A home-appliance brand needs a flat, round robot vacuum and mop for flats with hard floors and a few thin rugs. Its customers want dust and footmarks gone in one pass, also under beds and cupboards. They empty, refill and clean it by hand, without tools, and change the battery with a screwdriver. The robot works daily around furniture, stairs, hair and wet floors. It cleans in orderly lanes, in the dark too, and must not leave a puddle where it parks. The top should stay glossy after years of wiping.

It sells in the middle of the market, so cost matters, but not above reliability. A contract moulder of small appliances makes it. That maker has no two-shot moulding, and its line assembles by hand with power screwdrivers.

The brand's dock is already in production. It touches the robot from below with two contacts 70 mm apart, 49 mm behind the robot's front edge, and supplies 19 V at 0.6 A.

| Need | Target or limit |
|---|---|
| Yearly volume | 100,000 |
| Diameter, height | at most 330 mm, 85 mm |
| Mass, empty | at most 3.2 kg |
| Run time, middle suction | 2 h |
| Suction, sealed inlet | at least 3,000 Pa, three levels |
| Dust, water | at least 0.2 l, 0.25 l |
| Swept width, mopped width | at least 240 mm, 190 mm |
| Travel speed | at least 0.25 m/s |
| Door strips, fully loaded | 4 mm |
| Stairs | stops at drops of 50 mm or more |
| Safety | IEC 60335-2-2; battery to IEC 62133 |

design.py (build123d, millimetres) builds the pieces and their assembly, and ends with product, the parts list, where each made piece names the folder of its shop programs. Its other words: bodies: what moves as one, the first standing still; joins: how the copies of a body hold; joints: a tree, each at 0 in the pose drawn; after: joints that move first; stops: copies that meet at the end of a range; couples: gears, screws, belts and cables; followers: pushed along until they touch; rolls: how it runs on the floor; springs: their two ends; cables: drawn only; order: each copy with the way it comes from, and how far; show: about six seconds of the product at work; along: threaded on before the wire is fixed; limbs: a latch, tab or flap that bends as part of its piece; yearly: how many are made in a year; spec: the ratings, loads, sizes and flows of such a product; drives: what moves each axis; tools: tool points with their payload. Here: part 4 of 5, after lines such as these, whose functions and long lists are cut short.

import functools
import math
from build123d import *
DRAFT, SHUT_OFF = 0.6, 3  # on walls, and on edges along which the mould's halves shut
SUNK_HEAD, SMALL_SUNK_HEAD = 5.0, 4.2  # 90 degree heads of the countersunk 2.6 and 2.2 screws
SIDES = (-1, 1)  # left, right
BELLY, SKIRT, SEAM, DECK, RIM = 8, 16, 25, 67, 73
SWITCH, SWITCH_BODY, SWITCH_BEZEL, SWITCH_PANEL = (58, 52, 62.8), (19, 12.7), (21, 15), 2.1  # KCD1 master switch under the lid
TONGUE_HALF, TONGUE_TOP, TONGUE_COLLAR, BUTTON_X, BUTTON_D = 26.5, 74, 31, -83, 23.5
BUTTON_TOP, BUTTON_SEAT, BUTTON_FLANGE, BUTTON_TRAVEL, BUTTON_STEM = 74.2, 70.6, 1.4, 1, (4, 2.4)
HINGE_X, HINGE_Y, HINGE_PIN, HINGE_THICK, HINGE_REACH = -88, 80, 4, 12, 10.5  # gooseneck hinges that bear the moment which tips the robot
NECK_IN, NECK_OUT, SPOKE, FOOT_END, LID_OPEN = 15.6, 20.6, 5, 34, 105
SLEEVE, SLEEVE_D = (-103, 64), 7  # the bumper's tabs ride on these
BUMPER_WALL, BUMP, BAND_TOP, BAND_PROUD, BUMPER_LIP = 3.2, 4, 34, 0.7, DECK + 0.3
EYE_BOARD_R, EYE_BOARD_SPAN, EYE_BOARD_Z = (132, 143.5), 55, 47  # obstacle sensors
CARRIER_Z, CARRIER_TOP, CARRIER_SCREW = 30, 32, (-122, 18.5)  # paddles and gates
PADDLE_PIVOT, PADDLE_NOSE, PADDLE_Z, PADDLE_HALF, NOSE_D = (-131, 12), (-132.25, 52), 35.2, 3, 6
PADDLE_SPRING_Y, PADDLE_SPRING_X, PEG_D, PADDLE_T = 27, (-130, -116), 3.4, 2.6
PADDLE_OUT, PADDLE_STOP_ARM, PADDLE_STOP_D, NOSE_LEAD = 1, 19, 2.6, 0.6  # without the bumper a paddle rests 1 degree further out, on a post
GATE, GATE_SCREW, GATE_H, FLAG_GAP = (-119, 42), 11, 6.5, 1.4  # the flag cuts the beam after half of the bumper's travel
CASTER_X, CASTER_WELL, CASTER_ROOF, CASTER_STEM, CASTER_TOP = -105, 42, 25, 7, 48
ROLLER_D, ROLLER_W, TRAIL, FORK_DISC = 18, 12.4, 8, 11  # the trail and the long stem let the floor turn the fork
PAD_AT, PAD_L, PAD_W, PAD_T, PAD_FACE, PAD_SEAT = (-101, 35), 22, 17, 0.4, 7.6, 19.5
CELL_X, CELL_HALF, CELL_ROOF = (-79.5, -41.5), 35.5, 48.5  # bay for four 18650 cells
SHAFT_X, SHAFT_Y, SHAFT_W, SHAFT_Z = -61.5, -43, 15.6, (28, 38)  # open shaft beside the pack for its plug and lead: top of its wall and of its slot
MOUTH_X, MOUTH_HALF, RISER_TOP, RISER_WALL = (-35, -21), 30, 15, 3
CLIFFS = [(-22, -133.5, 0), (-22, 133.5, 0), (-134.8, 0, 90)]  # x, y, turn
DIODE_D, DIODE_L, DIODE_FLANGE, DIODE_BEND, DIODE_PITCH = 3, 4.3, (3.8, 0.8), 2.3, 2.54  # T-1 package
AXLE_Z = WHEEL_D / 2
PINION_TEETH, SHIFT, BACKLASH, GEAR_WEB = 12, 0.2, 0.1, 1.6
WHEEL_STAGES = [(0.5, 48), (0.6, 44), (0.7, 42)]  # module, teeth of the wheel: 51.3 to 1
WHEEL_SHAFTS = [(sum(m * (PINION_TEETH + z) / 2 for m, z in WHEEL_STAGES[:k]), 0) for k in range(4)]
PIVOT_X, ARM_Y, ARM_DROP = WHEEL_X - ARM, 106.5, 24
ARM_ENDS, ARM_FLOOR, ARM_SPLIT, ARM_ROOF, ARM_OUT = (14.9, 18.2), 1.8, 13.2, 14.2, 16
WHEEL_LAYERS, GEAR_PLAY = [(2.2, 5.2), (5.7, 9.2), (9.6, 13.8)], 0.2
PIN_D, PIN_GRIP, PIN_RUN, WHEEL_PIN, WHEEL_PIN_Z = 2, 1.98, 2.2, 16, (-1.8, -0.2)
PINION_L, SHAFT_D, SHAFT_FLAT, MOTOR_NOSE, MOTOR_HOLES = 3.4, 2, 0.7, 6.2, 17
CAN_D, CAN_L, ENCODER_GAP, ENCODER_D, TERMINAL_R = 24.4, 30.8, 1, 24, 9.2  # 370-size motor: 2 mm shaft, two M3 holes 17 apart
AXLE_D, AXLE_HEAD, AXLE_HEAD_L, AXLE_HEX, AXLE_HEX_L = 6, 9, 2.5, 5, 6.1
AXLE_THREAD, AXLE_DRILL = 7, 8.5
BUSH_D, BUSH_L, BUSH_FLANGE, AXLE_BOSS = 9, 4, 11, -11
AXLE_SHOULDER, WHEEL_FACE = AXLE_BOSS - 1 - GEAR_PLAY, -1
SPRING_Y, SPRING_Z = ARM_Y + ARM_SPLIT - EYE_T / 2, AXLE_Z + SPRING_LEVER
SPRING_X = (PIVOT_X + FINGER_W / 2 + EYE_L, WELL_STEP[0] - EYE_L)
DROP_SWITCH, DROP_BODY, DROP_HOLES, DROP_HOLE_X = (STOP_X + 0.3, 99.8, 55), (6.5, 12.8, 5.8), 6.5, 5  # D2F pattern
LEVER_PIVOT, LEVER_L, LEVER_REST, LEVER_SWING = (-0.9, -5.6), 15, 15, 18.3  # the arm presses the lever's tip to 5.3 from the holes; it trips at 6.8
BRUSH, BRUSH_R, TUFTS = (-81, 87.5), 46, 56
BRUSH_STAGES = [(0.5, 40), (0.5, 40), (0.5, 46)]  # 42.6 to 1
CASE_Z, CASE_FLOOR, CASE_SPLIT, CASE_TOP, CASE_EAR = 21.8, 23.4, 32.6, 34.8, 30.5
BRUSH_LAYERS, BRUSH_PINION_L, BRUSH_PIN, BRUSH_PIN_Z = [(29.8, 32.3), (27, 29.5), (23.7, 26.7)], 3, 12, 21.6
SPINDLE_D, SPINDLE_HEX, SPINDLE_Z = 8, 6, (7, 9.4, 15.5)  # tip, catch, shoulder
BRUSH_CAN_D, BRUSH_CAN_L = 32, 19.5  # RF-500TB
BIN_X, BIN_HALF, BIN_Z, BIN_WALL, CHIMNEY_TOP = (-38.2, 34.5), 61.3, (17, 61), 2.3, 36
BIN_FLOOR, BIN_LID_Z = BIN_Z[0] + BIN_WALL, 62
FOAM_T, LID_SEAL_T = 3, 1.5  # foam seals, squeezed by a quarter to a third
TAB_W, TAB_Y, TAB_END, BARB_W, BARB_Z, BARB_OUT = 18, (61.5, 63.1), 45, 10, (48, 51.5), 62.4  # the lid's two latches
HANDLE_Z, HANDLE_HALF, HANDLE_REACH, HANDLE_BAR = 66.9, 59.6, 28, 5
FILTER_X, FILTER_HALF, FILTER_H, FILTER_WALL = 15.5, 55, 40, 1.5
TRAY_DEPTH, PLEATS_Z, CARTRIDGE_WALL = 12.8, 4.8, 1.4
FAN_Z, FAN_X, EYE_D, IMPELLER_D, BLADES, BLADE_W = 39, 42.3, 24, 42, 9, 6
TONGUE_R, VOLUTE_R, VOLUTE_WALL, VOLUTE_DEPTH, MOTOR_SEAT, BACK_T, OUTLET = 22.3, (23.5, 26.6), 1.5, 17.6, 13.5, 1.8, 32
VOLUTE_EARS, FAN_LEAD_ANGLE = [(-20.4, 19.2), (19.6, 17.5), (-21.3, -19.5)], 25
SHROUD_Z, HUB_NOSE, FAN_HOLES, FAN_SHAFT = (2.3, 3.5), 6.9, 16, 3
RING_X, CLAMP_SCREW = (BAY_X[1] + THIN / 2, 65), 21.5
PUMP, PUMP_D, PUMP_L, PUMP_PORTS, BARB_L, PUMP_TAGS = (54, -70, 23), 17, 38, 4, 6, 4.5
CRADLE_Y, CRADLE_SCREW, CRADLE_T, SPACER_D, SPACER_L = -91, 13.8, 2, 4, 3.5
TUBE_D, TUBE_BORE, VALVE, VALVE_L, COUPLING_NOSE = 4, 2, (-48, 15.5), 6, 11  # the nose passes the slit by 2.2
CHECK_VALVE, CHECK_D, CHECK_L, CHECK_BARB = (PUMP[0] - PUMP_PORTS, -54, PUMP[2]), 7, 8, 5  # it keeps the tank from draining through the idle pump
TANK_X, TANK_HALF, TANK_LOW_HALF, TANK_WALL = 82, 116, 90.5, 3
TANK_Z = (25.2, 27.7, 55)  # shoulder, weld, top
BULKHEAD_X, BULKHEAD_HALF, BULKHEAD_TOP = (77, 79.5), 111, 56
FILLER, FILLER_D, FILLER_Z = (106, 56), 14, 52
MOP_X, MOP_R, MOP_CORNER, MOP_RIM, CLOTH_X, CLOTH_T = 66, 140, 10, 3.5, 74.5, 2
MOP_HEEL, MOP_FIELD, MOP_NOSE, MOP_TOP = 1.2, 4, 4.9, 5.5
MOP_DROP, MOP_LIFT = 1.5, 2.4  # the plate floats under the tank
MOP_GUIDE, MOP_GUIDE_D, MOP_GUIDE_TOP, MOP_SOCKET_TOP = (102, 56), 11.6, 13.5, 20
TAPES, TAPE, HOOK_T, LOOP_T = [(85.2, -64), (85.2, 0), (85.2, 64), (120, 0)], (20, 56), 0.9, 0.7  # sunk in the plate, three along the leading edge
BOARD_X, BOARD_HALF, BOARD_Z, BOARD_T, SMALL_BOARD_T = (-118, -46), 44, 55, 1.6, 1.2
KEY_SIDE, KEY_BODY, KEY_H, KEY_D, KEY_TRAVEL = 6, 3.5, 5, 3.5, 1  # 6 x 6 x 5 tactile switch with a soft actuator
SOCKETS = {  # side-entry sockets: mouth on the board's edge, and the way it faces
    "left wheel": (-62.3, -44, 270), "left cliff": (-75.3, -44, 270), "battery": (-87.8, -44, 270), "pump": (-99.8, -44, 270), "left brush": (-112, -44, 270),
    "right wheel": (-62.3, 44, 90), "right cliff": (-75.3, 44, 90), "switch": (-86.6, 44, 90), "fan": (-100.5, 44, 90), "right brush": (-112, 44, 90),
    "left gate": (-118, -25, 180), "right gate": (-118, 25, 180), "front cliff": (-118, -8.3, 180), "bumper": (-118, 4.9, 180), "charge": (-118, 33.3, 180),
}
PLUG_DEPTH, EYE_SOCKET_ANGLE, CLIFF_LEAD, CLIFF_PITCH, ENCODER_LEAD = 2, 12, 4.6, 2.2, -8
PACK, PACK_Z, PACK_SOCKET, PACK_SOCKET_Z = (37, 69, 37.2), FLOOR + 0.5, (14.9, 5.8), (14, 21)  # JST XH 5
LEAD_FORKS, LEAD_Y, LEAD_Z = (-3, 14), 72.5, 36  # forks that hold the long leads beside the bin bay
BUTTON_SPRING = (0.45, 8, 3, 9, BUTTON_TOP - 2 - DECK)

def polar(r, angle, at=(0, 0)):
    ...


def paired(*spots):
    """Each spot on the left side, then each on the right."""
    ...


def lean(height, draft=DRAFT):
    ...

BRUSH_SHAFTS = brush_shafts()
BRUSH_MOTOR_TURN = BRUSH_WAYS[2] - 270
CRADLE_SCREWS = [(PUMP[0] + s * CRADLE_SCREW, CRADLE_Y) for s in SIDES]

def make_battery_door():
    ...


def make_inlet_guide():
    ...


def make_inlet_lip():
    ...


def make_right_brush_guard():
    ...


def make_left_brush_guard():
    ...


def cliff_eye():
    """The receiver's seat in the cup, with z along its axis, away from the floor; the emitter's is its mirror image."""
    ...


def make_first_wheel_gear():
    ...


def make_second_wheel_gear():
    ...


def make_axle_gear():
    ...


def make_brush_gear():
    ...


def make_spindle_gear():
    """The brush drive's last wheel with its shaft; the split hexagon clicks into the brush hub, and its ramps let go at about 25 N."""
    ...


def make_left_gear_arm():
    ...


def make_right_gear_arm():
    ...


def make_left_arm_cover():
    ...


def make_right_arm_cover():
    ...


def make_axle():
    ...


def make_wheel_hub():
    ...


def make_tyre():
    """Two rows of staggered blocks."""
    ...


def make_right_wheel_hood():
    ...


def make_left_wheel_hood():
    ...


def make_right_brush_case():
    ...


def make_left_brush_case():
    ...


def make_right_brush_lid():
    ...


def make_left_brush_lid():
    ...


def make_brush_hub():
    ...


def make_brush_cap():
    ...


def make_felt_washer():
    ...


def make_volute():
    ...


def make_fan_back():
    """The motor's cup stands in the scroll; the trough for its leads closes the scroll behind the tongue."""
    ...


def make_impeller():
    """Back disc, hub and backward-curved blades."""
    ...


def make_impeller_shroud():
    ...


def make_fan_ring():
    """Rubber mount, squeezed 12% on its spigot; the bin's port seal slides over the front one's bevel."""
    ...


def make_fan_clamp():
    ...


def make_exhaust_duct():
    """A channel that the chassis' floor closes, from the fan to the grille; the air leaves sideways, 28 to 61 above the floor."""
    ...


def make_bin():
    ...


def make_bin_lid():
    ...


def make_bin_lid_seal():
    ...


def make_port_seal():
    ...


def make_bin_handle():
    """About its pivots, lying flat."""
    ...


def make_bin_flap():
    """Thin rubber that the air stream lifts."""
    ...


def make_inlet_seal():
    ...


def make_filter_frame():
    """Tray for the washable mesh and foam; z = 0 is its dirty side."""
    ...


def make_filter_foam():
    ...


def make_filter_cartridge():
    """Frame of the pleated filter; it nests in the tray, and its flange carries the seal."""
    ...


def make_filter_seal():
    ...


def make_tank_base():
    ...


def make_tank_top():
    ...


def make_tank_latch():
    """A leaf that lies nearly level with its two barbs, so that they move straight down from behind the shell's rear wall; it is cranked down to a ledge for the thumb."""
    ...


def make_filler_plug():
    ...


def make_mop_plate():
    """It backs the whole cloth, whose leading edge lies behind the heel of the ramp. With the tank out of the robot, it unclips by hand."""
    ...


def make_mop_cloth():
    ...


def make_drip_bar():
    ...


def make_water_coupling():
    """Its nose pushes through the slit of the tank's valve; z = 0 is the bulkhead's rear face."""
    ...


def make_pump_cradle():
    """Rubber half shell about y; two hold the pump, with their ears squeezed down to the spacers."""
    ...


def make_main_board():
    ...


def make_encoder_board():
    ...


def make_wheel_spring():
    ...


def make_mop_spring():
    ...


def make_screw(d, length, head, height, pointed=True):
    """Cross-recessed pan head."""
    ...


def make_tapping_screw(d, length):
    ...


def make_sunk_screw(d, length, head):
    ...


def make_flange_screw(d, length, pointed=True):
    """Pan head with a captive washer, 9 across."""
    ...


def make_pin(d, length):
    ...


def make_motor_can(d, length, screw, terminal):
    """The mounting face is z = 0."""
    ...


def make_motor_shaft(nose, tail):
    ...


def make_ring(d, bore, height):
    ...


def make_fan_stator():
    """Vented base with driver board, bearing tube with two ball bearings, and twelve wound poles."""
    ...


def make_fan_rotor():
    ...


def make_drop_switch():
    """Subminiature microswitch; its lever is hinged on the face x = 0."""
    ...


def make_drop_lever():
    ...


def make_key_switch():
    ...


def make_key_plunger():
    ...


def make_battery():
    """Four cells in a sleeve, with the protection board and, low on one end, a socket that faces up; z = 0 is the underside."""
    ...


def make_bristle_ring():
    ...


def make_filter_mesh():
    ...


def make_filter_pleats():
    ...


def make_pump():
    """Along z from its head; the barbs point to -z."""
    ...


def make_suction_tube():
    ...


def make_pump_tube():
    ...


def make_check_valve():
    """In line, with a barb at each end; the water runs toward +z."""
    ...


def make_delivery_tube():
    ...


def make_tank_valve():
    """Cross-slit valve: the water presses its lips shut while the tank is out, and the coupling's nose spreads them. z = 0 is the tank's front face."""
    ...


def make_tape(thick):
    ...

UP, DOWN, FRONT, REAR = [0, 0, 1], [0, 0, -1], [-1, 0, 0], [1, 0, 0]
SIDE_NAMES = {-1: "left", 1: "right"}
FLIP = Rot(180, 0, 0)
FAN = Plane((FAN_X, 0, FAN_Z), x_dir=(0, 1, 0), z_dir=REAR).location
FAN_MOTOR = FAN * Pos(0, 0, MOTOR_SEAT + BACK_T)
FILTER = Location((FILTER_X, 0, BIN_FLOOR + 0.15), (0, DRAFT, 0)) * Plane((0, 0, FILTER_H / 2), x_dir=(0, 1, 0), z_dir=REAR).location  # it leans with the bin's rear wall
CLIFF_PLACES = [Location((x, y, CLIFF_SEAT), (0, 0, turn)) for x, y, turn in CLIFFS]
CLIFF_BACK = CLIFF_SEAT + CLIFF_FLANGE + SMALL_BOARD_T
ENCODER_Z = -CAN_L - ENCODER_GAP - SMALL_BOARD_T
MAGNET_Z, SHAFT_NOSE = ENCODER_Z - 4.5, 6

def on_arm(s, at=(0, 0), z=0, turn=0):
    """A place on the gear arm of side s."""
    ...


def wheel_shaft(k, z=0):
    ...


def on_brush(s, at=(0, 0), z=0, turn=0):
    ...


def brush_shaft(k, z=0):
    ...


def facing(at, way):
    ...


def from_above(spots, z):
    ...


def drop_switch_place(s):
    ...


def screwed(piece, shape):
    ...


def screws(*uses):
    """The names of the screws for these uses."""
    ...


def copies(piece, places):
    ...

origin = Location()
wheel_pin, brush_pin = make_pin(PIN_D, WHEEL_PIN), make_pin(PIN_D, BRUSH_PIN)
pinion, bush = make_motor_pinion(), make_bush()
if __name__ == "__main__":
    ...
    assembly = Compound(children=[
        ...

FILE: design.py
        Pos(sum(CELL_X) / 2, 0, PACK_Z) * make_battery(),  # Battery-1
        origin * make_battery_door(),  # Battery door-1
        origin * make_inlet_guide(),  # Inlet guide-1
        origin * make_inlet_lip(),  # Inlet lip-1
        origin * make_left_brush_guard(),  # Left brush guard-1
        origin * make_right_brush_guard(),  # Right brush guard-1
        Pos(0, 0, BOARD_Z) * make_main_board(),  # Main board-1
        Pos(BUTTON_X, 0, BOARD_Z + BOARD_T) * make_key_switch(),  # Key switch-1
        Pos(BUTTON_X, 0, BOARD_Z + BOARD_T) * make_key_plunger(),  # Key switch plunger-1
        on_arm(-1) * make_left_gear_arm(),  # Left gear arm-1
        on_arm(1) * make_right_gear_arm(),  # Right gear arm-1
        on_arm(-1) * make_left_arm_cover(),  # Left arm cover-1
        on_arm(1) * make_right_arm_cover(),  # Right arm cover-1
        origin * make_left_wheel_hood(),  # Left wheel hood-1
        origin * make_right_wheel_hood(),  # Right wheel hood-1
        *copies(make_motor_can(CAN_D, CAN_L, 3, 3), wheel_shaft(0)),  # Wheel motor
        *copies(make_motor_shaft(SHAFT_NOSE, -MAGNET_Z), wheel_shaft(0)),  # Wheel motor shaft
        *copies(make_encoder_board(), [place * FLIP for place in wheel_shaft(0, ENCODER_Z + SMALL_BOARD_T)]),  # Encoder board
        *copies(make_ring(10, SHAFT_D + 0.05, 2.5), wheel_shaft(0, MAGNET_Z)),  # Encoder magnet
        *copies(pinion, wheel_shaft(0, ARM_FLOOR + GEAR_PLAY)),  # Motor pinion
        *copies(make_first_wheel_gear(), wheel_shaft(1, WHEEL_LAYERS[0][0])),  # First wheel gear
        *copies(make_second_wheel_gear(), wheel_shaft(2, WHEEL_LAYERS[1][0])),  # Second wheel gear
        *copies(make_axle_gear(), wheel_shaft(3)),  # Axle gear
        *copies(wheel_pin, wheel_shaft(1, WHEEL_PIN_Z[0]) + wheel_shaft(2, WHEEL_PIN_Z[1])),  # Wheel gear pin
        *copies(bush, wheel_shaft(3, ARM_FLOOR) + [place * FLIP for place in wheel_shaft(3, AXLE_BOSS)]),  # Bush
        *copies(make_axle(), wheel_shaft(3)),  # Axle
        *copies(make_wheel_hub(), wheel_shaft(3)),  # Wheel hub
        *copies(make_tyre(), wheel_shaft(3)),  # Tyre
        *copies(make_wheel_spring(), [facing((SPRING_X[0], s * SPRING_Y, SPRING_Z), REAR) for s in SIDES]),  # Wheel spring
        *copies(make_drop_switch(), [drop_switch_place(s) for s in SIDES]),  # Drop switch
        *copies(make_drop_lever(), [drop_switch_place(s) for s in SIDES]),  # Drop switch lever
        on_brush(-1) * make_left_brush_case(),  # Left brush case-1
        on_brush(1) * make_right_brush_case(),  # Right brush case-1
        on_brush(-1) * make_left_brush_lid(),  # Left brush lid-1
        on_brush(1) * make_right_brush_lid(),  # Right brush lid-1
        *copies(make_motor_can(BRUSH_CAN_D, BRUSH_CAN_L, 2.5, 2), [on_brush(s, BRUSH_SHAFTS[0], CASE_TOP, BRUSH_MOTOR_TURN + 90) * FLIP for s in SIDES]),  # Brush motor
        *copies(make_motor_shaft(SHAFT_NOSE, BRUSH_CAN_L + 0.6), [place * FLIP for place in brush_shaft(0, CASE_TOP)]),  # Brush motor shaft
        *copies(pinion, brush_shaft(0, CASE_SPLIT - 0.1 - PINION_L)),  # Motor pinion
        *copies(make_brush_gear(), [place * FLIP for place in brush_shaft(1, BRUSH_LAYERS[0][1]) + brush_shaft(2, BRUSH_LAYERS[1][1])]),  # Brush gear
        *copies(brush_pin, brush_shaft(1, BRUSH_PIN_Z) + brush_shaft(2, BRUSH_PIN_Z)),  # Brush gear pin
        *copies(make_spindle_gear(), brush_shaft(3)),  # Spindle gear
        *copies(make_felt_washer(), brush_shaft(3, SPINDLE_Z[2])),  # Felt washer
        *copies(make_brush_hub(), brush_shaft(3)),  # Brush hub
        *copies(make_bristle_ring(), brush_shaft(3)),  # Bristle ring
        *copies(make_brush_cap(), brush_shaft(3)),  # Brush cap
        FAN * make_volute(),  # Volute-1
        FAN * make_fan_back(),  # Fan back-1
        FAN * make_impeller(),  # Impeller-1
        FAN * make_impeller_shroud(),  # Impeller shroud-1
        FAN_MOTOR * make_fan_stator(),  # Fan stator-1
        FAN_MOTOR * make_fan_rotor(),  # Fan rotor-1
        *copies(make_fan_ring(), [facing((x, 0, FAN_Z), REAR) for x in RING_X]),  # Fan ring
        Location((RING_X[1], 0, FAN_Z), (0, 0, 90)) * make_fan_clamp(),  # Fan clamp-1
        origin * make_exhaust_duct(),  # Exhaust duct-1
        origin * make_bin(),  # Bin-1
        origin * make_bin_lid(),  # Bin lid-1
        Pos(0, 0, HANDLE_Z) * make_bin_handle(),  # Bin handle-1
        *copies(make_pin(PIN_D, 8), [facing((0, s * (TAB_Y[1] - 0.2), HANDLE_Z), (0, -s, 0)) for s in SIDES]),  # Handle pin
        Pos(0, 0, BIN_LID_Z - LID_SEAL_T) * make_bin_lid_seal(),  # Bin lid seal-1
        Location((BIN_X[1] - lean(BIN_Z[1] - FAN_Z), 0, FAN_Z), (0, 90 + DRAFT, 0)) * make_port_seal(),  # Port seal-1
        Pos(0, 0, CHIMNEY_TOP) * make_bin_flap(),  # Bin flap-1
        Pos(0, 0, RISER_TOP) * make_inlet_seal(),  # Inlet seal-1
        FILTER * make_filter_frame(),  # Filter frame-1
        FILTER * Pos(0, 0, FILTER_WALL) * make_filter_mesh(),  # Filter mesh-1
        FILTER * Pos(0, 0, FILTER_WALL + 0.3) * make_filter_foam(),  # Filter foam-1
        FILTER * make_filter_cartridge(),  # Filter cartridge-1
        FILTER * Pos(0, 0, PLEATS_Z + 0.2) * make_filter_pleats(),  # Filter pleats-1
        FILTER * Pos(0, 0, TRAY_DEPTH + CARTRIDGE_WALL) * make_filter_seal(),  # Filter seal-1
        Plane(PUMP, x_dir=REAR, z_dir=(0, -1, 0)).location * make_pump(),  # Pump-1
        *copies(make_pump_cradle(), [Pos(PUMP[0], CRADLE_Y, PUMP[2]) * turn for turn in (FLIP, origin)]),  # Pump cradle
        *copies(make_ring(SPACER_D, 2.7, SPACER_L), from_above(CRADLE_SCREWS, PUMP[2] - CRADLE_T)),  # Spacer
        origin * make_suction_tube(),  # Suction tube-1
        origin * make_pump_tube(),  # Pump tube-1
        facing(CHECK_VALVE, (0, 1, 0)) * make_check_valve(),  # Check valve-1
        origin * make_delivery_tube(),  # Delivery tube-1
        origin * make_drip_bar(),  # Drip bar-1
        facing((BULKHEAD_X[1] - 0.05, *VALVE), REAR) * make_water_coupling(),  # Water coupling-1
        origin * make_tank_base(),  # Tank base-1
        origin * make_tank_top(),  # Tank top-1
        origin * make_tank_latch(),  # Tank latch-1
        facing((TANK_X + 0.2, *VALVE), REAR) * make_tank_valve(),  # Tank valve-1
        Pos(*FILLER, FILLER_Z) * make_filler_plug(),  # Filler plug-1
        origin * make_mop_plate(),  # Mop plate-1
        *copies(make_mop_spring(), from_above(paired(MOP_GUIDE), MOP_FIELD)),  # Mop spring
        *copies(make_tape(HOOK_T), from_above(TAPES, CLOTH_T + LOOP_T)),  # Hook tape
        *copies(make_tape(LOOP_T), from_above(TAPES, CLOTH_T)),  # Loop tape
        origin * make_mop_cloth(),  # Mop cloth-1
        *screwed("Screw 2.6x8", make_tapping_screw(2.6, 8)),  # Screw 2.6x8
        *screwed("Screw 2.6x12", make_tapping_screw(2.6, 12)),  # Screw 2.6x12
        *screwed("Screw 2.9x13", make_tapping_screw(2.9, 13)),  # Screw 2.9x13
        *screwed("Screw 2.2x6.5", make_tapping_screw(2.2, 6.5)),  # Screw 2.2x6.5
        *screwed("Screw 2x10", make_tapping_screw(2, 10)),  # Screw 2x10
        *screwed("Screw 2.2x9.5", make_tapping_screw(2.2, 9.5)),  # Screw 2.2x9.5
        *screwed("Sunk screw 2.6x8", make_sunk_screw(2.6, 8, SUNK_HEAD)),  # Sunk screw 2.6x8
        *screwed("Sunk screw 2.2x9.5", make_sunk_screw(2.2, 9.5, SMALL_SUNK_HEAD)),  # Sunk screw 2.2x9.5
        *screwed("Flange screw 2.6x8", make_flange_screw(2.6, 8)),  # Flange screw 2.6x8
        *screwed("Flange screw M2.5x6", make_flange_screw(2.5, 6, False)),  # Flange screw M2.5x6
        *screwed("Screw M3x5", make_screw(3, 5, 5.6, 2.4, False)),  # Screw M3x5
        *screwed("Screw M2.5x5", make_screw(2.5, 5, 5, 2.1, False)),  # Screw M2.5x5
        *screwed("Screw M2x4", make_screw(2, 4, 4, 1.6, False)),  # Screw M2x4
    ])


# ---------------------------------------------------------------- Product
BLACK, WHITE, GREY = "#15171a plastic", "#ecebe4 plastic", "#8e9194 plastic"
SHELL, ACETAL, FILLED = "PC-ABS", "acetal (POM)", "PBT-GF30"
MADE = [
    (SHELL, BLACK, ["Chassis", "Top shell", "Lid", "Hinge arm", "Left wing", "Right wing", "Bumper", "Bumper strip", "Battery door", "Inlet guide", "Left brush guard", "Right brush guard",
                    "Paddle carrier", "Left wheel hood", "Right wheel hood", "Wheel hub", "Left brush case", "Right brush case", "Left brush lid", "Right brush lid",
                    "Fan clamp", "Exhaust duct", "Drip bar", "Water coupling", "Tank base", "Tank top", "Cliff cup"]),
    (SHELL, "#c9cacc plastic", ["Button panel", "Button"]),
    (SHELL, "#9aa3b0 plastic", ["Volute"]),
    (FILLED, BLACK, ["Fan back", "Impeller", "Impeller shroud"]),
    (SHELL, "#3c3f43 plastic", ["Mop plate", "Bin lid", "Bin handle"]),
    ("PC", "#030305 plastic", ["Window", "Cliff window"]),
    ("PC", "clear", ["Bin", "Light guide"]),
    (SHELL, GREY, ["Filter frame", "Filter cartridge"]),
    ("PA6-GF30", BLACK, ["Left gear arm", "Right gear arm", "Left arm cover", "Right arm cover"]),
    (ACETAL, WHITE, ["Motor pinion", "First wheel gear", "Second wheel gear", "Axle gear", "Brush gear", "Spindle gear"]),
    (ACETAL, BLACK, ["Paddle", "Caster fork", "Caster roller", "Brush hub", "Brush cap", "Tank latch"]),
    ("rubber NR", "black rubber", ["Tyre", "Fan ring", "Pump cradle", "Bin flap"]),
    ("TPE", "black rubber", ["Inlet lip"]),
    ("silicone", "#2f7fd0 rubber", ["Filler plug"]),
    ("foam", "dark grey foam", ["Inlet seal", "Bin lid seal", "Port seal", "Filter seal", "Filter foam"]),
    ("felt", "grey felt", ["Felt washer"]),
    ("fabric", "#55595e fabric", ["Mop cloth"]),
    ("steel DC01", "nickel", ["Charging pad"]),
    ("cold-heading steel C10C", "zinc steel", ["Axle"]),
    ("stainless steel 304", "stainless steel", ["Wheel spring", "Paddle spring", "Button spring", "Mop spring"]),
    ("FR4", "green", ["Main board", "Bumper board", "Cliff board", "Encoder board"]),
]


def bought(name, finish, material, grams=None, **more):
    return {"bought": name, "finish": finish, "material": material, **({"grams": grams} if grams else {}), **more}


def male(d, pitch, length):
    return [{"male": True, "d": d, "pitch": pitch, "from": [0, 0, 0], "to": [0, 0, -length]}]


def female(d, pitch, spots, depth):
    return [{"male": False, "d": d, "pitch": pitch, "from": [x, y, 0], "to": [x, y, depth]} for x, y in spots]


MOTOR_SPOTS = [(0, s * MOTOR_HOLES / 2) for s in SIDES]
WHEEL_MOTOR, BRUSH_MOTOR = "DC motor RK-370 12 V 2 W, 5000 rpm, with knurled D shaft and tail shaft", "DC motor RF-500TB 12 V 1.5 W, 6400 rpm, with knurled D shaft"
FAN_MOTOR_NAME = "brushless outer-rotor fan motor 14.4 V 30 W, 35000 rpm, with knurled D shaft, two ball bearings, vented bell, driver limited to 2.5 A and speed signal"
MICROSWITCH = "subminiature hinge-lever microswitch, D2F-01L pattern 12.8 x 5.8, 30 V 0.1 A"
KEY = "tactile switch 6 x 6 x 5 with a soft silicone actuator, 12 V 50 mA, makes at 0.35 of its 1.0 stroke"
TAPE_NAME = "low-profile hook-and-loop tape 20 mm, moulded hooks and knitted loops, 1.6 thick when closed"
pieces = {name: {"folder": name.lower().replace(" ", "_"), "material": material, "finish": finish} for material, finish, names in MADE for name in names}
pieces["Axle"]["threads"] = [{"male": False, "d": 2.5, "pitch": 0.45, "from": [0, 0, AXLE_SHOULDER - AXLE_HEX_L], "to": [0, 0, AXLE_SHOULDER - AXLE_HEX_L + AXLE_THREAD]}]
pieces.update({
    **{name: bought("toughened glass 2 mm, ground edges, printed on the back", "#c9cacc paint", "glass") for name in ("Lid glass", "Left wing glass", "Right wing glass")},
    "Magnet": {"bought": "MAGNET 8x3"},
    "Master switch": bought("snap-in rocker switch KCD1 21 x 15, 6 A", BLACK, "PA6", 4),
    "Key switch": bought(KEY, BLACK, "PA6", 0.3),
    "Key switch plunger": bought(KEY, BLACK, "PA6", 0.05),
    "Bump gate": bought("slotted optical switch 3.3 V, beam 4 above its base, with screw tab", BLACK, "PC", 1),
    "Battery": bought("Li-ion battery pack 4S1P 18650, 14.4 V 2.6 Ah, with protection board, thermistor and XH socket", "#1f5fc4 plastic", "steel", 205),
    "Wheel motor": bought(WHEEL_MOTOR, "zinc steel", "steel", 50, threads=female(3, 0.5, MOTOR_SPOTS, -4)),
    "Wheel motor shaft": bought(WHEEL_MOTOR, "steel", "steel"),
    "Encoder magnet": bought("six-pole ferrite encoder disc 10 x 2.5", "dark grey", "ferrite", 1),
    "Brush motor": bought(BRUSH_MOTOR, "zinc steel", "steel", 44, threads=female(2.5, 0.45, MOTOR_SPOTS, -4)),
    "Brush motor shaft": bought(BRUSH_MOTOR, "steel", "steel"),
    "Fan stator": bought(FAN_MOTOR_NAME, "copper", "steel", 22, threads=female(2, 0.4, [(s * FAN_HOLES / 2, 0) for s in SIDES], 3)),
    "Fan rotor": bought(FAN_MOTOR_NAME, "zinc steel", "steel", 11),
    "Pump": bought("miniature diaphragm water pump 12 V 1 W, 80 ml/min", WHITE, "PA6", 25),
    "Drop switch": bought(MICROSWITCH, BLACK, "PA6", 0.5),
    "Drop switch lever": bought(MICROSWITCH, "stainless steel", "stainless steel 304", 0.1),
    "Cliff emitter": bought("infrared LED SFH 4350, 3 mm, half angle 13 degrees, 20 mA, 0.03 W", "clear", "PC", 0.15),
    "Cliff receiver": bought("phototransistor SFH 309 FA, 3 mm, half angle 12 degrees", "black plastic", "PC", 0.15),
    "Spacer": bought("brass spacer 2.7 x 4 x 3.5", "brass", "brass C360"),
    "Bush": bought("flanged sintered bronze bush 6 x 9 x 5, flange 11 x 1", "bronze", "sintered bronze"),
    "Bristle ring": bought("nylon bristle ring for side brushes, 92 across", "#a9adb1 plastic", "PA6", 5),
    "Filter mesh": bought("nylon filter mesh, 80 mesh", "light grey fabric", "fabric", 0.4),
    "Filter pleats": bought("pleated HEPA filter media H11", "white paper", "card", 3),
    "Suction tube": bought("silicone tube 2 x 4", "clear", "silicone", tube=TUBE_D),
    "Pump tube": bought("silicone tube 2 x 4", "clear", "silicone", tube=TUBE_D),
    "Check valve": bought("in-line spring check valve for 2 mm tube, opens at 3 kPa", WHITE, "PP", 0.5),
    "Delivery tube": bought("silicone tube 2 x 4", "clear", "silicone", tube=TUBE_D),
    "Tank valve": bought("self-closing silicone cross-slit valve for a 4 mm spigot, 8 mm grommet", "#2f7fd0 rubber", "silicone"),
    "Hook tape": bought(TAPE_NAME, "black fabric", "fabric"),
    "Loop tape": bought(TAPE_NAME, "black fabric", "fabric"),
    "Caster pin": bought("stainless axle pin 3 x 18", "stainless steel", "stainless steel 304"),
    "Wheel gear pin": {"bought": "ISO2338 2x16"},
    "Brush gear pin": {"bought": "ISO2338 2x12"},
    "Handle pin": bought("knurled steel hinge pin 2 x 8", "zinc steel", "steel"),
    **{f"Screw {size}": {"bought": f"TAPPING {size}"} for size in ("2.6x8", "2.6x12", "2.9x13", "2.2x6.5", "2.2x9.5", "2x10")},
    **{f"Screw M{d}x{length}": bought(f"pan head screw ISO 7045 M{d} x {length} with thread-locking patch", "zinc steel", "steel", threads=male(d, pitch, length))
       for d, pitch, length in ((3, 0.5, 5), (2, 0.4, 4))},
    # Screws that pass through PC-ABS are locked by friction, since an adhesive would crack it
    "Screw M2.5x5": bought("pan head screw ISO 7045 M2.5 x 5 with nylon patch (DIN 267-28)", "zinc steel", "steel", threads=male(2.5, 0.45, 5)),
    "Flange screw M2.5x6": bought("washer-head machine screw M2.5 x 6 with nylon patch (DIN 267-28)", "zinc steel", "steel", threads=male(2.5, 0.45, 6)),
    "Sunk screw 2.6x8": bought("countersunk thread-forming screw 2.6 x 8", "blackened steel", "steel", threads=male(2.6, -1.1, 8)),
    "Sunk screw 2.2x9.5": bought("countersunk thread-forming screw 2.2 x 9.5", "zinc steel", "steel", threads=male(2.2, -1, 9.5)),
    "Flange screw 2.6x8": bought("washer-head thread-forming screw 2.6 x 8", "zinc steel", "steel", threads=male(2.6, -1.1, 8)),
})

TAPE_COPIES, CLIFF_COPIES = range(1, len(TAPES) + 1), range(1, len(CLIFFS) + 1)
bodies = {
    "frame": ["Chassis-1"],
    "lid": ["Lid-1", "Lid glass-1", "Hinge arm-1", "Hinge arm-2", "Magnet-2"],
    "button": ["Button-1"],
    "key": ["Key switch plunger-1"],
    "bumper": ["Bumper-1", "Window-1", "Bumper strip-1", "Bumper board-1", *screws("bumper board", "strip")],
    "caster": ["Caster fork-1", "Caster pin-1", *screws("caster")],
    "roller": ["Caster roller-1"],
    "impeller": ["Impeller-1", "Impeller shroud-1", "Fan rotor-1"],
    "bin": ["Bin-1", "Bin lid-1", "Handle pin-1", "Handle pin-2", "Bin flap-1", "Filter frame-1", "Filter mesh-1", "Filter foam-1", "Filter pleats-1",
            "Filter cartridge-1", "Filter seal-1", "Bin lid seal-1", "Port seal-1"],
    "handle": ["Bin handle-1"],
    "tank": ["Tank base-1", "Tank top-1", "Tank latch-1", "Tank valve-1", "Filler plug-1", *screws("latch")],
    "mop": ["Mop plate-1", "Mop cloth-1", "Mop spring-1", "Mop spring-2", *[f"{half} tape-{k}" for half in ("Hook", "Loop") for k in TAPE_COPIES]],
}

joins = [
    ["Lid glass-1", "Lid-1", "glue"], ["Hinge arm-1", "Lid-1", "weld"], ["Hinge arm-2", "Lid-1", "weld"], ["Magnet-1", "Top shell-1", "glue"], ["Magnet-2", "Lid-1", "glue"],
    ["Master switch-1", "Top shell-1", "snap"], ["Key switch-1", "Main board-1", "solder"], ["Window-1", "Bumper-1", "glue"], ["Caster pin-1", "Caster fork-1", "snap"],
    *[join for k in CLIFF_COPIES for join in ([f"Cliff cup-{k}", "Chassis-1", "glue"], *[[f"Cliff window-{n}", f"Cliff cup-{k}", "glue"] for n in (2 * k - 1, 2 * k)],
                                              *[[f"Cliff {eye}-{k}", f"Cliff board-{k}", "solder"] for eye in ("emitter", "receiver")])],
    ["Impeller-1", "Fan rotor-1", "press"], ["Impeller shroud-1", "Impeller-1", "weld"],
    ["Bin lid-1", "Bin-1", "snap"], ["Handle pin-1", "Bin lid-1", "press"], ["Handle pin-2", "Bin lid-1", "press"], ["Bin flap-1", "Bin-1", "glue"], ["Inlet seal-1", "Chassis-1", "glue"],
    ["Filter pleats-1", "Filter cartridge-1", "glue"], ["Filter seal-1", "Filter cartridge-1", "glue"], ["Bin lid seal-1", "Bin lid-1", "glue"], ["Port seal-1", "Bin-1", "glue"],
    ["Drip bar-1", "Chassis-1", "weld"], ["Water coupling-1", "Chassis-1", "glue"],
    ["Suction tube-1", "Water coupling-1", "press"], ["Suction tube-1", "Pump-1", "press"], ["Pump tube-1", "Pump-1", "press"],
    ["Pump tube-1", "Check valve-1", "press"], ["Delivery tube-1", "Check valve-1", "press"], ["Delivery tube-1", "Drip bar-1", "press"],
    ["Tank top-1", "Tank base-1", "weld"], ["Tank valve-1", "Tank base-1", "press"], ["Filler plug-1", "Tank top-1", "press"],
    *[join for k in TAPE_COPIES for join in ([f"Hook tape-{k}", "Mop plate-1", "glue"], [f"Loop tape-{k}", "Mop cloth-1", "sew"])],
]


def hinge(name, on, moves, at, axis, **more):
    return {"name": name, "type": "hinge", "on": on, "moves": moves, "at": list(at), "axis": axis, **more}


def slide(name, on, moves, at, axis, travel, **more):
    return {"name": name, "type": "slide", "on": on, "moves": moves, "at": list(at), "axis": axis, "range": travel, **more}


Y_AXIS, LATCH_BEND, CLIP_BEND, FLAP_OPEN = [0, 1, 0], 4, 4.5, 60
joints = [
    # Magnets keep the lid shut, and open it rests past centre on its stops
    hinge("lid", "frame", "lid", (HINGE_X, 0, DECK), [0, -1, 0], range=[0, LID_OPEN], holds_by="hand"),
    slide("button", "frame", "button", (BUTTON_X, 0, DECK), DOWN, [0, BUTTON_TRAVEL]),
    slide("key", "frame", "key", (BUTTON_X, 0, BOARD_Z + BOARD_T + KEY_BODY), DOWN, [0, KEY_TRAVEL]),
    # A knock off centre first swings the bumper about the far sleeve, so that the near gate trips first
    slide("bumper", "frame", "bumper", (SLEEVE[0], 0, DECK), REAR, [0, BUMP]),
    hinge("caster swivel", "frame", "caster", (CASTER_X, 0, CASTER_ROOF + 5), UP),
    hinge("caster roller", "caster", "roller", (CASTER_X + TRAIL, 0, ROLLER_D / 2), Y_AXIS),
    hinge("fan", "frame", "impeller", (FAN_X + MOTOR_SEAT + 6, 0, FAN_Z), REAR),
    # The shut lid keeps the bin down on its inlet seal
    slide("bin", "frame", "bin", (0, 0, FAN_Z), UP, [0, 60], comes_out=True, holds_by="hand", after={"lid": LID_OPEN}),
    hinge("bin handle", "bin", "handle", (0, 0, HANDLE_Z), [0, -1, 0], range=[0, 180], holds_by="hand", after={"lid": LID_OPEN}),
    slide("tank", "frame", "tank", (TANK_X + 20, 0, TANK_Z[0]), REAR, [0, 80], comes_out=True, after={"tank latch": LATCH_BEND}),
    slide("mop", "tank", "mop", (MOP_GUIDE[0], 0, BELLY + 3), UP, [-MOP_DROP, MOP_LIFT], lifted=True),
]
stops = [
    {"joint": "lid", "at": 0, "between": ["Lid-1", "Top shell-1"]}, {"joint": "lid", "at": LID_OPEN, "between": ["Hinge arm-1", "Left wing-1"]},
    {"joint": "button", "at": 0, "between": ["Button-1", "Button panel-1"]}, {"joint": "button", "at": BUTTON_TRAVEL, "between": ["Button-1", "Top shell-1"]},
    {"joint": "bumper", "at": 0, "between": ["Bumper-1", "Left wing-1"]}, {"joint": "bumper", "at": BUMP, "between": ["Bumper-1", "Left wing-1"]},
    {"joint": "bumper", "at": BUMP, "between": ["Bumper-1", "Chassis-1"]},
    {"joint": "bin", "at": 0, "between": ["Bin-1", "Chassis-1"]}, {"joint": "tank", "at": 0, "between": ["Tank base-1", "Chassis-1"]},
    {"joint": "bin handle", "at": 0, "between": ["Bin handle-1", "Bin lid-1"]},
    {"joint": "mop", "at": -MOP_DROP, "between": ["left mop clip", "Tank base-1"]}, {"joint": "mop", "at": MOP_LIFT, "between": ["Mop plate-1", "Tank base-1"]},
]
drives = [{"joint": "fan", "by": ["Fan stator-1", "Fan rotor-1"], "rated": 0.006, "peak": 0.012, "speed": 210000}]
springs = [{"copy": "Button spring-1", "from": ["frame", [BUTTON_X, 0, DECK]], "to": ["button", [BUTTON_X, 0, DECK + BUTTON_SPRING[4]]]}]
couples, followers = [], [{"joint": "key", "between": ["Key switch plunger-1", "Button-1"], "toward": -1}]

for s, k in zip(SIDES, (1, 2)):
    side, Side = SIDE_NAMES[s], SIDE_NAMES[s].title()
    arm, hood = f"{side} arm", f"{Side} wheel hood-1"
    wheel_train = [f"{side} wheel motor", f"{side} first wheel gear", f"{side} second wheel gear", f"{side} wheel"]
    brush_train = [f"{side} brush motor", f"{side} first brush gear", f"{side} second brush gear", f"{side} brush"]
    wheel_gears = [f"Motor pinion-{k}", f"First wheel gear-{k}", f"Second wheel gear-{k}", f"Axle gear-{k}"]
    brush_gears = [f"Motor pinion-{k + 2}", f"Brush gear-{k}", f"Brush gear-{k + 2}", f"Spindle gear-{k}"]
    bodies[arm] = [f"{Side} gear arm-1", f"{Side} arm cover-1", f"Wheel motor-{k}", f"Encoder board-{k}", f"Bush-{k}", f"Bush-{k + 2}", f"Wheel gear pin-{k}", f"Wheel gear pin-{k + 2}",
                   *screws(f"{side} arm cover", f"{side} wheel motor")]
    bodies.update({body: [gear] for body, gear in zip(wheel_train + brush_train, wheel_gears + brush_gears)})
    bodies[wheel_train[0]] += [f"Wheel motor shaft-{k}", f"Encoder magnet-{k}"]
    bodies[wheel_train[3]] += [f"Axle-{k}", f"Wheel hub-{k}", f"Tyre-{k}", *screws(f"{side} wheel")]
    bodies[brush_train[0]] += [f"Brush motor shaft-{k}"]
    bodies[brush_train[3]] += [f"Brush hub-{k}", f"Bristle ring-{k}", f"Brush cap-{k}", f"Felt washer-{k}"]
    bodies[f"{side} switch lever"], bodies[f"{side} paddle"] = [f"Drop switch lever-{k}"], [f"Paddle-{k}"]
    joins += [
        [f"{Side} wing glass-1", f"{Side} wing-1", "glue"], [f"Encoder board-{k}", f"Wheel motor-{k}", "solder"],
        *[[f"{part}-{n}", case, "press"] for part, case in (("Bush", f"{Side} gear arm-1"), ("Wheel gear pin", f"{Side} gear arm-1"), ("Brush gear pin", f"{Side} brush case-1")) for n in (k, k + 2)],
        [wheel_gears[0], f"Wheel motor shaft-{k}", "press"], [f"Encoder magnet-{k}", f"Wheel motor shaft-{k}", "glue"], [brush_gears[0], f"Brush motor shaft-{k}", "press"],
        [f"Tyre-{k}", f"Wheel hub-{k}", "glue"],
        [f"Brush hub-{k}", brush_gears[3], "snap"], [f"Brush cap-{k}", f"Brush hub-{k}", "weld"], [f"Bristle ring-{k}", f"Brush hub-{k}", "press"],
    ]
    joints += [
        hinge(f"{side} suspension", "frame", arm, (PIVOT_X, s * ARM_Y, AXLE_Z), Y_AXIS, range=[0, ARM_DROP], lifted=True),
        *[hinge(body, arm, body, (PIVOT_X + x, s * ARM_Y, AXLE_Z), [0, -1, 0]) for body, (x, _) in zip(wheel_train, WHEEL_SHAFTS)],
        *[hinge(body, "frame", body, (BRUSH[0] + x, s * (BRUSH[1] + y), CASE_FLOOR + 4), [0, 0, s]) for body, (x, y) in zip(brush_train, BRUSH_SHAFTS)],
        hinge(f"{side} drop switch", "frame", f"{side} switch lever", (drop_switch_place(s) * Pos(*LEVER_PIVOT)).position, [0, 0, -s], range=[0, LEVER_SWING]),
        # The bumper's travel turns a paddle from 0 to 5.6 degrees
        hinge(f"{side} paddle", "frame", f"{side} paddle", (PADDLE_PIVOT[0], s * PADDLE_PIVOT[1], PADDLE_Z), [0, 0, -s], range=[-PADDLE_OUT, 7]),
    ]
    stops += [{"joint": f"{side} suspension", "at": at, "between": [f"{Side} gear arm-1", hood]} for at in (0, ARM_DROP)]
    stops += [{"joint": f"{side} paddle", "at": -PADDLE_OUT, "between": [f"Paddle-{k}", "Paddle carrier-1"]}]
    for train, gears, stages in ((wheel_train, wheel_gears, WHEEL_STAGES), (brush_train, brush_gears, BRUSH_STAGES)):
        couples += [{"follows": train[n], "drive": train[n + 1], "ratio": -stages[n][1] / PINION_TEETH, "between": gears[n:n + 2]} for n in (2, 1, 0)]
    followers += [{"joint": f"{side} paddle", "between": [f"Paddle-{k}", "Bumper-1"], "toward": -1},
                  {"joint": f"{side} drop switch", "between": [f"Drop switch lever-{k}", f"{Side} gear arm-1"], "toward": -1}]
    springs += [{"copy": f"Wheel spring-{k}", "from": [arm, [SPRING_X[0], s * SPRING_Y, SPRING_Z]], "to": ["frame", [SPRING_X[1], s * SPRING_Y, SPRING_Z]]},
                {"copy": f"Paddle spring-{k}", "from": [f"{side} paddle", [PADDLE_SPRING_X[0], s * PADDLE_SPRING_Y, PADDLE_Z]], "to": ["frame", [PADDLE_SPRING_X[1], s * PADDLE_SPRING_Y, PADDLE_Z]]},
                {"copy": f"Mop spring-{k}", "from": ["mop", [MOP_GUIDE[0], s * MOP_GUIDE[1], MOP_FIELD]], "to": ["tank", [MOP_GUIDE[0], s * MOP_GUIDE[1], MOP_SOCKET_TOP]]}]
    # Wheels: 2.5 mN m rated and 11 at the driver's limit, through 51.3 to 1 at 73%; 0.3 m/s. Brushes: 1.2 and, at the driver's limit, 5 mN m through 42.6 to 1; 150 rpm.
    drives += [{"joint": wheel_train[3], "by": [f"Wheel motor-{k}", f"Wheel motor shaft-{k}"], "rated": 0.09, "peak": 0.4, "speed": 573},
               {"joint": brush_train[3], "by": [f"Brush motor-{k}", f"Brush motor shaft-{k}"], "rated": 0.035, "peak": 0.15, "speed": 900}]


def put(names, way=None, travel=30):
    names = [names] if isinstance(names, str) else names
    return {"put": names, "from": way, "travel": travel} if way else {"put": names}


def group(name, *steps):
    return {"group": name, "steps": list(steps)}


def both(piece, start=1):
    return [f"{piece}-{start}", f"{piece}-{start + 1}"]


def handed(piece):
    return [f"Left {piece}-1", f"Right {piece}-1"]


def side_groups(s, k):
    side, Side, out, inward = SIDE_NAMES[s], SIDE_NAMES[s].title(), [0, s, 0], [0, -s, 0]
    return [
        group(f"{side} wheel", put(f"Wheel hub-{k}"), put(f"Tyre-{k}", out)),
        group(f"{side} gear arm", put(f"{Side} gear arm-1"), put(f"Bush-{k}", out), put(f"Bush-{k + 2}", inward), put([f"Wheel gear pin-{k}", f"Wheel gear pin-{k + 2}"], out),
              put([f"Wheel motor-{k}", f"Wheel motor shaft-{k}"], inward, 45), put(screws(f"{side} wheel motor"), out), put(f"Motor pinion-{k}", out),
              put(f"Encoder board-{k}", inward), put(f"Encoder magnet-{k}", inward),
              put(f"First wheel gear-{k}", out), put(f"Second wheel gear-{k}", out), put(f"Axle gear-{k}", out), put(f"Axle-{k}", out, 45),
              put(f"{Side} arm cover-1", out), put(screws(f"{side} arm cover"), out), put(f"@{side} wheel", inward, 40), put(screws(f"{side} wheel"), inward)),
        group(f"{side} hood", put(f"{Side} wheel hood-1"), put([f"Drop switch-{k}", f"Drop switch lever-{k}"], DOWN, 35), put(screws(f"{side} drop switch"), DOWN, 35)),
        group(f"{side} brush motor", put(f"{Side} brush lid-1"), put([f"Brush motor-{k}", f"Brush motor shaft-{k}"], UP), put(screws(f"{side} brush motor"), DOWN), put(f"Motor pinion-{k + 2}", DOWN)),
        group(f"{side} brush drive", put(f"{Side} brush case-1"), put([f"Brush gear pin-{k}", f"Brush gear pin-{k + 2}"], UP), put(f"Spindle gear-{k}", UP),
              put(f"Brush gear-{k + 2}", UP), put(f"Brush gear-{k}", UP), put(f"@{side} brush motor", UP)),
        group(f"{side} brush", put(f"Brush hub-{k}"), put(f"Bristle ring-{k}", DOWN), put(f"Brush cap-{k}", DOWN)),
        group(f"{side} wing", put(f"{Side} wing-1"), put(f"{Side} wing glass-1", UP)),
    ]


def cliff_group(k):
    """Emitter and receiver come down into the cup, and then along their axes into the seats."""
    axes = [Plane(CLIFF_PLACES[k - 1] * Rot(0, 0, turn) * cliff_eye()).z_dir for turn in (180, 0)]
    return group(f"cliff sensor {k}", put(f"Cliff cup-{k}"), put(both("Cliff window", 2 * k - 1), DOWN, 10),
                 *[{"put": [f"Cliff {eye}-{k}"], "path": [list(axis * (DIODE_L - 1)), [0, 0, 20]]} for eye, axis in zip(("emitter", "receiver"), axes)],
                 put(f"Cliff board-{k}", UP), put(screws("cliffs")[k - 1], UP))


# Gears, their pins and the caster's stem go in with a silicone grease, which PC-ABS bears
order = [
    *side_groups(-1, 1), *side_groups(1, 2), *map(cliff_group, CLIFF_COPIES),
    group("main board", put("Main board-1"), put(["Key switch-1", "Key switch plunger-1"], UP)),
    group("roller", put("Caster roller-1"), put("Caster pin-1", Y_AXIS)),
    group("caster", put("Caster fork-1"), put("@roller", DOWN)),
    group("impeller", put("Impeller-1"), put("Impeller shroud-1", FRONT)),
    # Rotor and impeller are balanced together to G 6.3, by trimming the rims of impeller and shroud, before the volute goes on
    group("fan", put("Fan back-1"), put(["Fan stator-1", "Fan rotor-1"], REAR), put(screws("fan motor"), FRONT), put("@impeller", FRONT), put("Volute-1", FRONT),
          put(screws("volute"), REAR), put("Fan ring-1", FRONT), put("Fan ring-2", REAR)),
    group("pump", put("Pump-1"), put("Pump tube-1", Y_AXIS), put("Check valve-1", Y_AXIS)),
    group("cartridge", put("Filter cartridge-1"), put("Filter pleats-1", REAR), put("Filter seal-1", REAR)),
    group("filter", put("Filter frame-1"), put("Filter mesh-1", REAR), put("Filter foam-1", REAR), put("@cartridge", REAR)),
    group("bin lid", put("Bin lid-1"), put("Bin lid seal-1", DOWN), put("Bin handle-1", UP), put("Handle pin-1", [0, -1, 0]), put("Handle pin-2", Y_AXIS)),
    group("bin", put("Bin-1"), put("Port seal-1", REAR), put("Bin flap-1", UP), put("@filter", UP, 50), put("@bin lid", UP)),
    group("mop", put("Mop plate-1"), put(both("Mop spring"), UP), *[put([f"Hook tape-{k}", f"Loop tape-{k}"], DOWN) for k in TAPE_COPIES], put("Mop cloth-1", DOWN)),
    group("tank", put("Tank base-1"), put("Tank top-1", UP), put("Tank valve-1", FRONT), put("Tank latch-1", UP), put(screws("latch"), UP), put("Filler plug-1", UP), put("@mop", DOWN)),
    group("lid", put("Lid-1"), put(both("Hinge arm"), DOWN), put("Magnet-2", DOWN), put("Lid glass-1", UP)),
    group("bumper", put("Bumper-1"), put("Window-1", FRONT, 160), put("Bumper board-1", DOWN, 35), put(screws("bumper board"), DOWN)),
    group("top", put("Top shell-1"), put("Master switch-1", UP), put("Magnet-1", UP), put("Button spring-1", UP), put("Button-1", UP), put("Light guide-1", UP),
          put("Button panel-1", UP), put(screws("button panel"), DOWN, 45), put("@bumper", FRONT, 160), put("@lid", UP), put(["@left wing"], UP), put(["@right wing"], UP), put(screws("wings"), DOWN, 45)),
    put("Chassis-1"), put("Drip bar-1", UP, 55), put("Inlet seal-1", UP, 50), put("Water coupling-1", REAR, 50),
    put(both("Charging pad"), UP, 55), put(screws("pads"), UP, 50),
    *[put(f"@cliff sensor {k}", UP, 50) for k in CLIFF_COPIES],
    put("@caster", DOWN, 50), put(screws("caster"), UP),
    put("Paddle carrier-1", UP, 35), put(screws("carrier"), UP, 35), put(both("Bump gate"), UP), put(screws("gates"), UP),
    put(both("Paddle"), UP), put(screws("paddles"), UP), put(both("Paddle spring"), UP),
    put("@left gear arm", UP, 65), put("@right gear arm", UP, 65), put("@left hood", UP, 40), put("@right hood", UP, 40), put(screws("hoods"), UP, 45), put(both("Wheel spring"), UP),
    put("@left brush drive", UP, 60), put("@right brush drive", UP, 60), put(screws("brush drives"), UP, 45),
    put("@fan", UP, 55), put("Fan clamp-1", UP), put(screws("clamp"), UP, 35), put("Exhaust duct-1", UP, 55), put(screws("duct"), UP, 55),
    put("Pump cradle-1", UP, 55), put("@pump", UP, 55), put("Pump cradle-2", UP, 45), put(both("Spacer"), UP, 45), put(screws("pump"), UP, 55),
    {"put": ["Suction tube-1"], "in_place": "threaded"}, {"put": ["Delivery tube-1"], "in_place": "threaded"},
    put("@main board", UP), put(screws("board"), UP), put("@bin", UP, 55), put("@tank", REAR, 80),
    put("@top", UP, 60), put(screws("shell"), DOWN, 60), put("Bumper strip-1", DOWN), put(screws("strip"), DOWN, 35),
    put("Battery-1", DOWN, 50), put("Battery door-1", DOWN), put(screws("door"), DOWN), put("Inlet lip-1", DOWN), put("Inlet guide-1", DOWN), put(screws("guide"), DOWN),
    put(handed("brush guard"), DOWN), put(screws("guards"), DOWN), put(both("Felt washer"), DOWN), put("@left brush", DOWN), put("@right brush", DOWN),
]


def lead(socket, d, colour, *points, end, body="frame", pin=0):
    """A wire from a socket of the main board, pin mm from its middle, through points to its end, a (point, direction) on a body."""
    x, y, way = SOCKETS[socket]
    start = ["frame", [*polar(pin, way + 90, polar(-PLUG_DEPTH, way, (x, y))), BOARD_Z + BOARD_T + 2.4], [*polar(1, way), 0]]
    route = [start[1], *points, end[0]]
    between = [["frame", list(p), list((Vector(b) - Vector(a)).normalized())] for a, p, b in zip(route, route[1:], route[2:])]
    return {"d": d, "finish": f"{colour} rubber", "through": [start, *between, [body, list(end[0]), list(end[1])]]}


def twisted(socket, d, colours, *points, end, apart, body="frame"):
    """Two wires on one way; their ends lie to either side of end by the vector apart."""
    return [lead(socket, d, colour, *points, end=(Vector(end[0]) + Vector(apart) * s, end[1]), body=body, pin=s) for s, colour in zip(SIDES, colours)]


def in_forks(s, rise):
    return [(x, s * LEAD_Y, LEAD_Z + rise) for x in LEAD_FORKS]


POWER, SIGNAL = ("red", "black"), ("yellow", "black")

# Rails:
#   VBAT, 14.4 V, 2.8 A at full suction, 4.6 A with every drive at its limit: battery (XH 5), 5 A fuse, master switch (XH 4), two 3 A pins a pole. The switch cuts every drive.
#   VCHG, 19 V, 0.6 A: charging pads, blocking diode, MAX1873 charger (0.6 A, 16.8 V +-0.75%), fuse, battery. It starts by itself, also on a pack that has cut off;
#     the controller reads its current and the pack's thermistor, and can only stop it.
#   3.3 V, 0.4 A: step-down converter on the main board, fed from VBAT or from the dock, for controller, radio, gyroscope and sensors. All emitters are on a switched branch.
# Drivers and inputs, by the socket that their cable leaves:
#   left and right wheel (PH 6, 2 A): DRV8870 bridge limited to 0.65 A; Hall encoder on the motor's tail; drop switch, which stops all motors.
#   left and right brush (GH 2, 1 A): DRV8870 bridge limited to 0.27 A, with current sense.  pump (GH 2, 1 A): 0.5 A fuse, low-side switch, 0.1 A.
#   fan (XA 4, 3 A, which the switch's plug does not fit): 3 A fuse, VBAT at 2.1 A to the motor's own driver, which draws 2.5 A at most; PWM for three suction levels, speed signal.
#   cliff x 3 (GH 3), gate x 2 (GH 3), bumper (GH 8: four obstacle pairs and the dock receiver): controller inputs.
PACK_PLUG = (SHAFT_X, -(PACK[1] + PACK_SOCKET[1]) / 2, PACK_SOCKET_Z[1])
cables = [
    # The battery's loop lets the pack come 25 out of its bay, where its plug lies open
    *twisted("battery", 1.6, POWER, (-87, -53, 59.5), (-79, -65, 59), (-66, -73, 56), (-54, -70, 53), (-51, -59, 51), (-56, -49, 47), (SHAFT_X, -42, 39), (SHAFT_X, -38, 29),
             end=(PACK_PLUG, DOWN), apart=(3.75, 0, 0)),
    # The loops of the switch (110 from its last fork) and of the bumper (140) let the top stand 90 above the chassis while they are plugged in
    *twisted("switch", 1.6, ("red", "red"), (-85, 55, 59.5), (-68, 67, 60), (-42, 72, 57), *in_forks(1, 3), (30, 74, 45), (42, 85, 49), (56, 92, 53), (69, 88, 52), (73, 74, 50), (73, 60, 48.5), (68, 53, 48.5),
             end=((SWITCH[0] + 2.4, SWITCH[1], SWITCH[2] - 14.3), FRONT), apart=(0, 3.5, 0)),
    *twisted("bumper", 1.4, ("white", "black"), (-123.5, 2, 57.5), (-124.5, -14, 53), (-121, -33, 51.5), (-116, -43, 47.5), (-118, -37, 43), (-123, -18, 43.5), (-123, 2, 44.5), (-117, 13, 48), (-119.5, 23.5, 50.5),
             end=((*polar(EYE_BOARD_R[0], 180 - EYE_SOCKET_ANGLE), EYE_BOARD_Z + BOARD_T + 2.2), (*polar(1, 180 - EYE_SOCKET_ANGLE), 0)), body="bumper", apart=(0, 1, 0)),
    *twisted("fan", 1.5, POWER, (-98, 52, 60), (-88, 61, 60.5), (-70, 69, 61), (-42, 73, 54), *in_forks(1, -0.5), (32, 72, 43), (45, 64, 49), (46, 44, 50), (53, 34, 50), (63.5, 28, 51),
             *[(x, *polar(r, FAN_LEAD_ANGLE, (0, FAN_Z))) for x, r in ((63.3, 22), (60.6, 18))],
             end=((FAN_X + MOTOR_SEAT + 3.5, *polar(12, FAN_LEAD_ANGLE, (0, FAN_Z))), (0, *polar(-1, FAN_LEAD_ANGLE))), apart=(0, -0.3, 0.7)),
    *twisted("pump", 1.1, ("blue", "black"), (-98, -52, 60), (-88, -62, 60.5), (-70, -69, 61), (-43, -73, 57), *in_forks(-1, 0), (34, -75, 41), (48, -90, 43), (54, -115, 37), (54, -119, 28),
             end=((PUMP[0], PUMP[1] - PUMP_L - 2, PUMP[2]), (0, 1, 0)), apart=(PUMP_TAGS, 0, 0)),
    lead("charge", 1.2, "red", (-123, 35, 56), (-120, 36, 49), (-104, 33, 43), end=((-87, 29.5, PAD_SEAT + PAD_T), DOWN)),
    lead("charge", 1.2, "black", (-123, 34, 56), (-120, 32, 49), (-102, 22, 45), (-92, -12, 44), end=((-87, -29.5, PAD_SEAT + PAD_T), DOWN)),
    *twisted("front cliff", 1.1, SIGNAL, (-124.5, -7, 56.5), (-126, -4, 47), (-130, -2, 35), end=((CLIFFS[2][0], -CLIFF_LEAD, CLIFF_BACK), DOWN), apart=(CLIFF_PITCH, 0, 0)),
]
for s in SIDES:
    side = SIDE_NAMES[s]
    on_side = lambda *points: [(x, s * y, z) for x, y, z in points]
    terminals = [on_brush(s, polar(t * TERMINAL_R, BRUSH_MOTOR_TURN, BRUSH_SHAFTS[0]), CASE_TOP + BRUSH_CAN_L + 1.4).position for t in SIDES]
    cables += [
        *twisted(f"{side} wheel", 1.5, ("orange", "black"), *on_side((-62, 53, 57), (-59, 58, 46), (-57, 61, 34)),
                 end=(on_arm(s, (ENCODER_LEAD, 0), ENCODER_Z - 4).position, (0, s, 0)), body=f"{side} arm", apart=(0, 0, 1.25)),
        *twisted(f"{side} wheel", 1, ("green", "black"), *on_side((-61, 56, 59), (-48, 71, 57), (-31, 75, 57.3), (DROP_SWITCH[0] + 11, 82, 57.3), (DROP_SWITCH[0] + 12, 89, 56.5)),
                 end=(*on_side((DROP_SWITCH[0] + DROP_BODY[0] + 3, DROP_SWITCH[1] - 2.5, DROP_SWITCH[2])), (-0.5, s, 0)), apart=(0, 2.5, 0)),
        *twisted(f"{side} cliff", 1.1, SIGNAL, *on_side((-74, 57, 58.5), (-65, 75, 58), (-63, 95, 57), (-62.5, 116, 56), (-58, 126.5, 56), (-48, 127.8, 54), (-34, 130, 44)),
                 end=(*on_side((CLIFFS[1][0] - CLIFF_LEAD, CLIFFS[1][1], CLIFF_BACK)), DOWN), apart=(0, CLIFF_PITCH, 0)),
        *twisted(f"{side} gate", 1, ("purple", "black"), *on_side((-124, 27, 56.5), (-123.5, 32, 48)), end=(*on_side((GATE[0], GATE[1] - 5, CARRIER_TOP + GATE_H)), DOWN), apart=(1.25, 0, 0)),
        *[lead(f"{side} brush", 1.1, colour, *on_side((-114, 51, 58.5), (-112, 58, 58), (-104, 59, 57.5)), end=(at, (1, 0, -0.3))) for colour, at in zip(POWER, terminals)],
    ]

cleaning = lambda turns: {"left brush": 360 * turns, "right brush": 360 * turns, "fan": 1440 * turns}
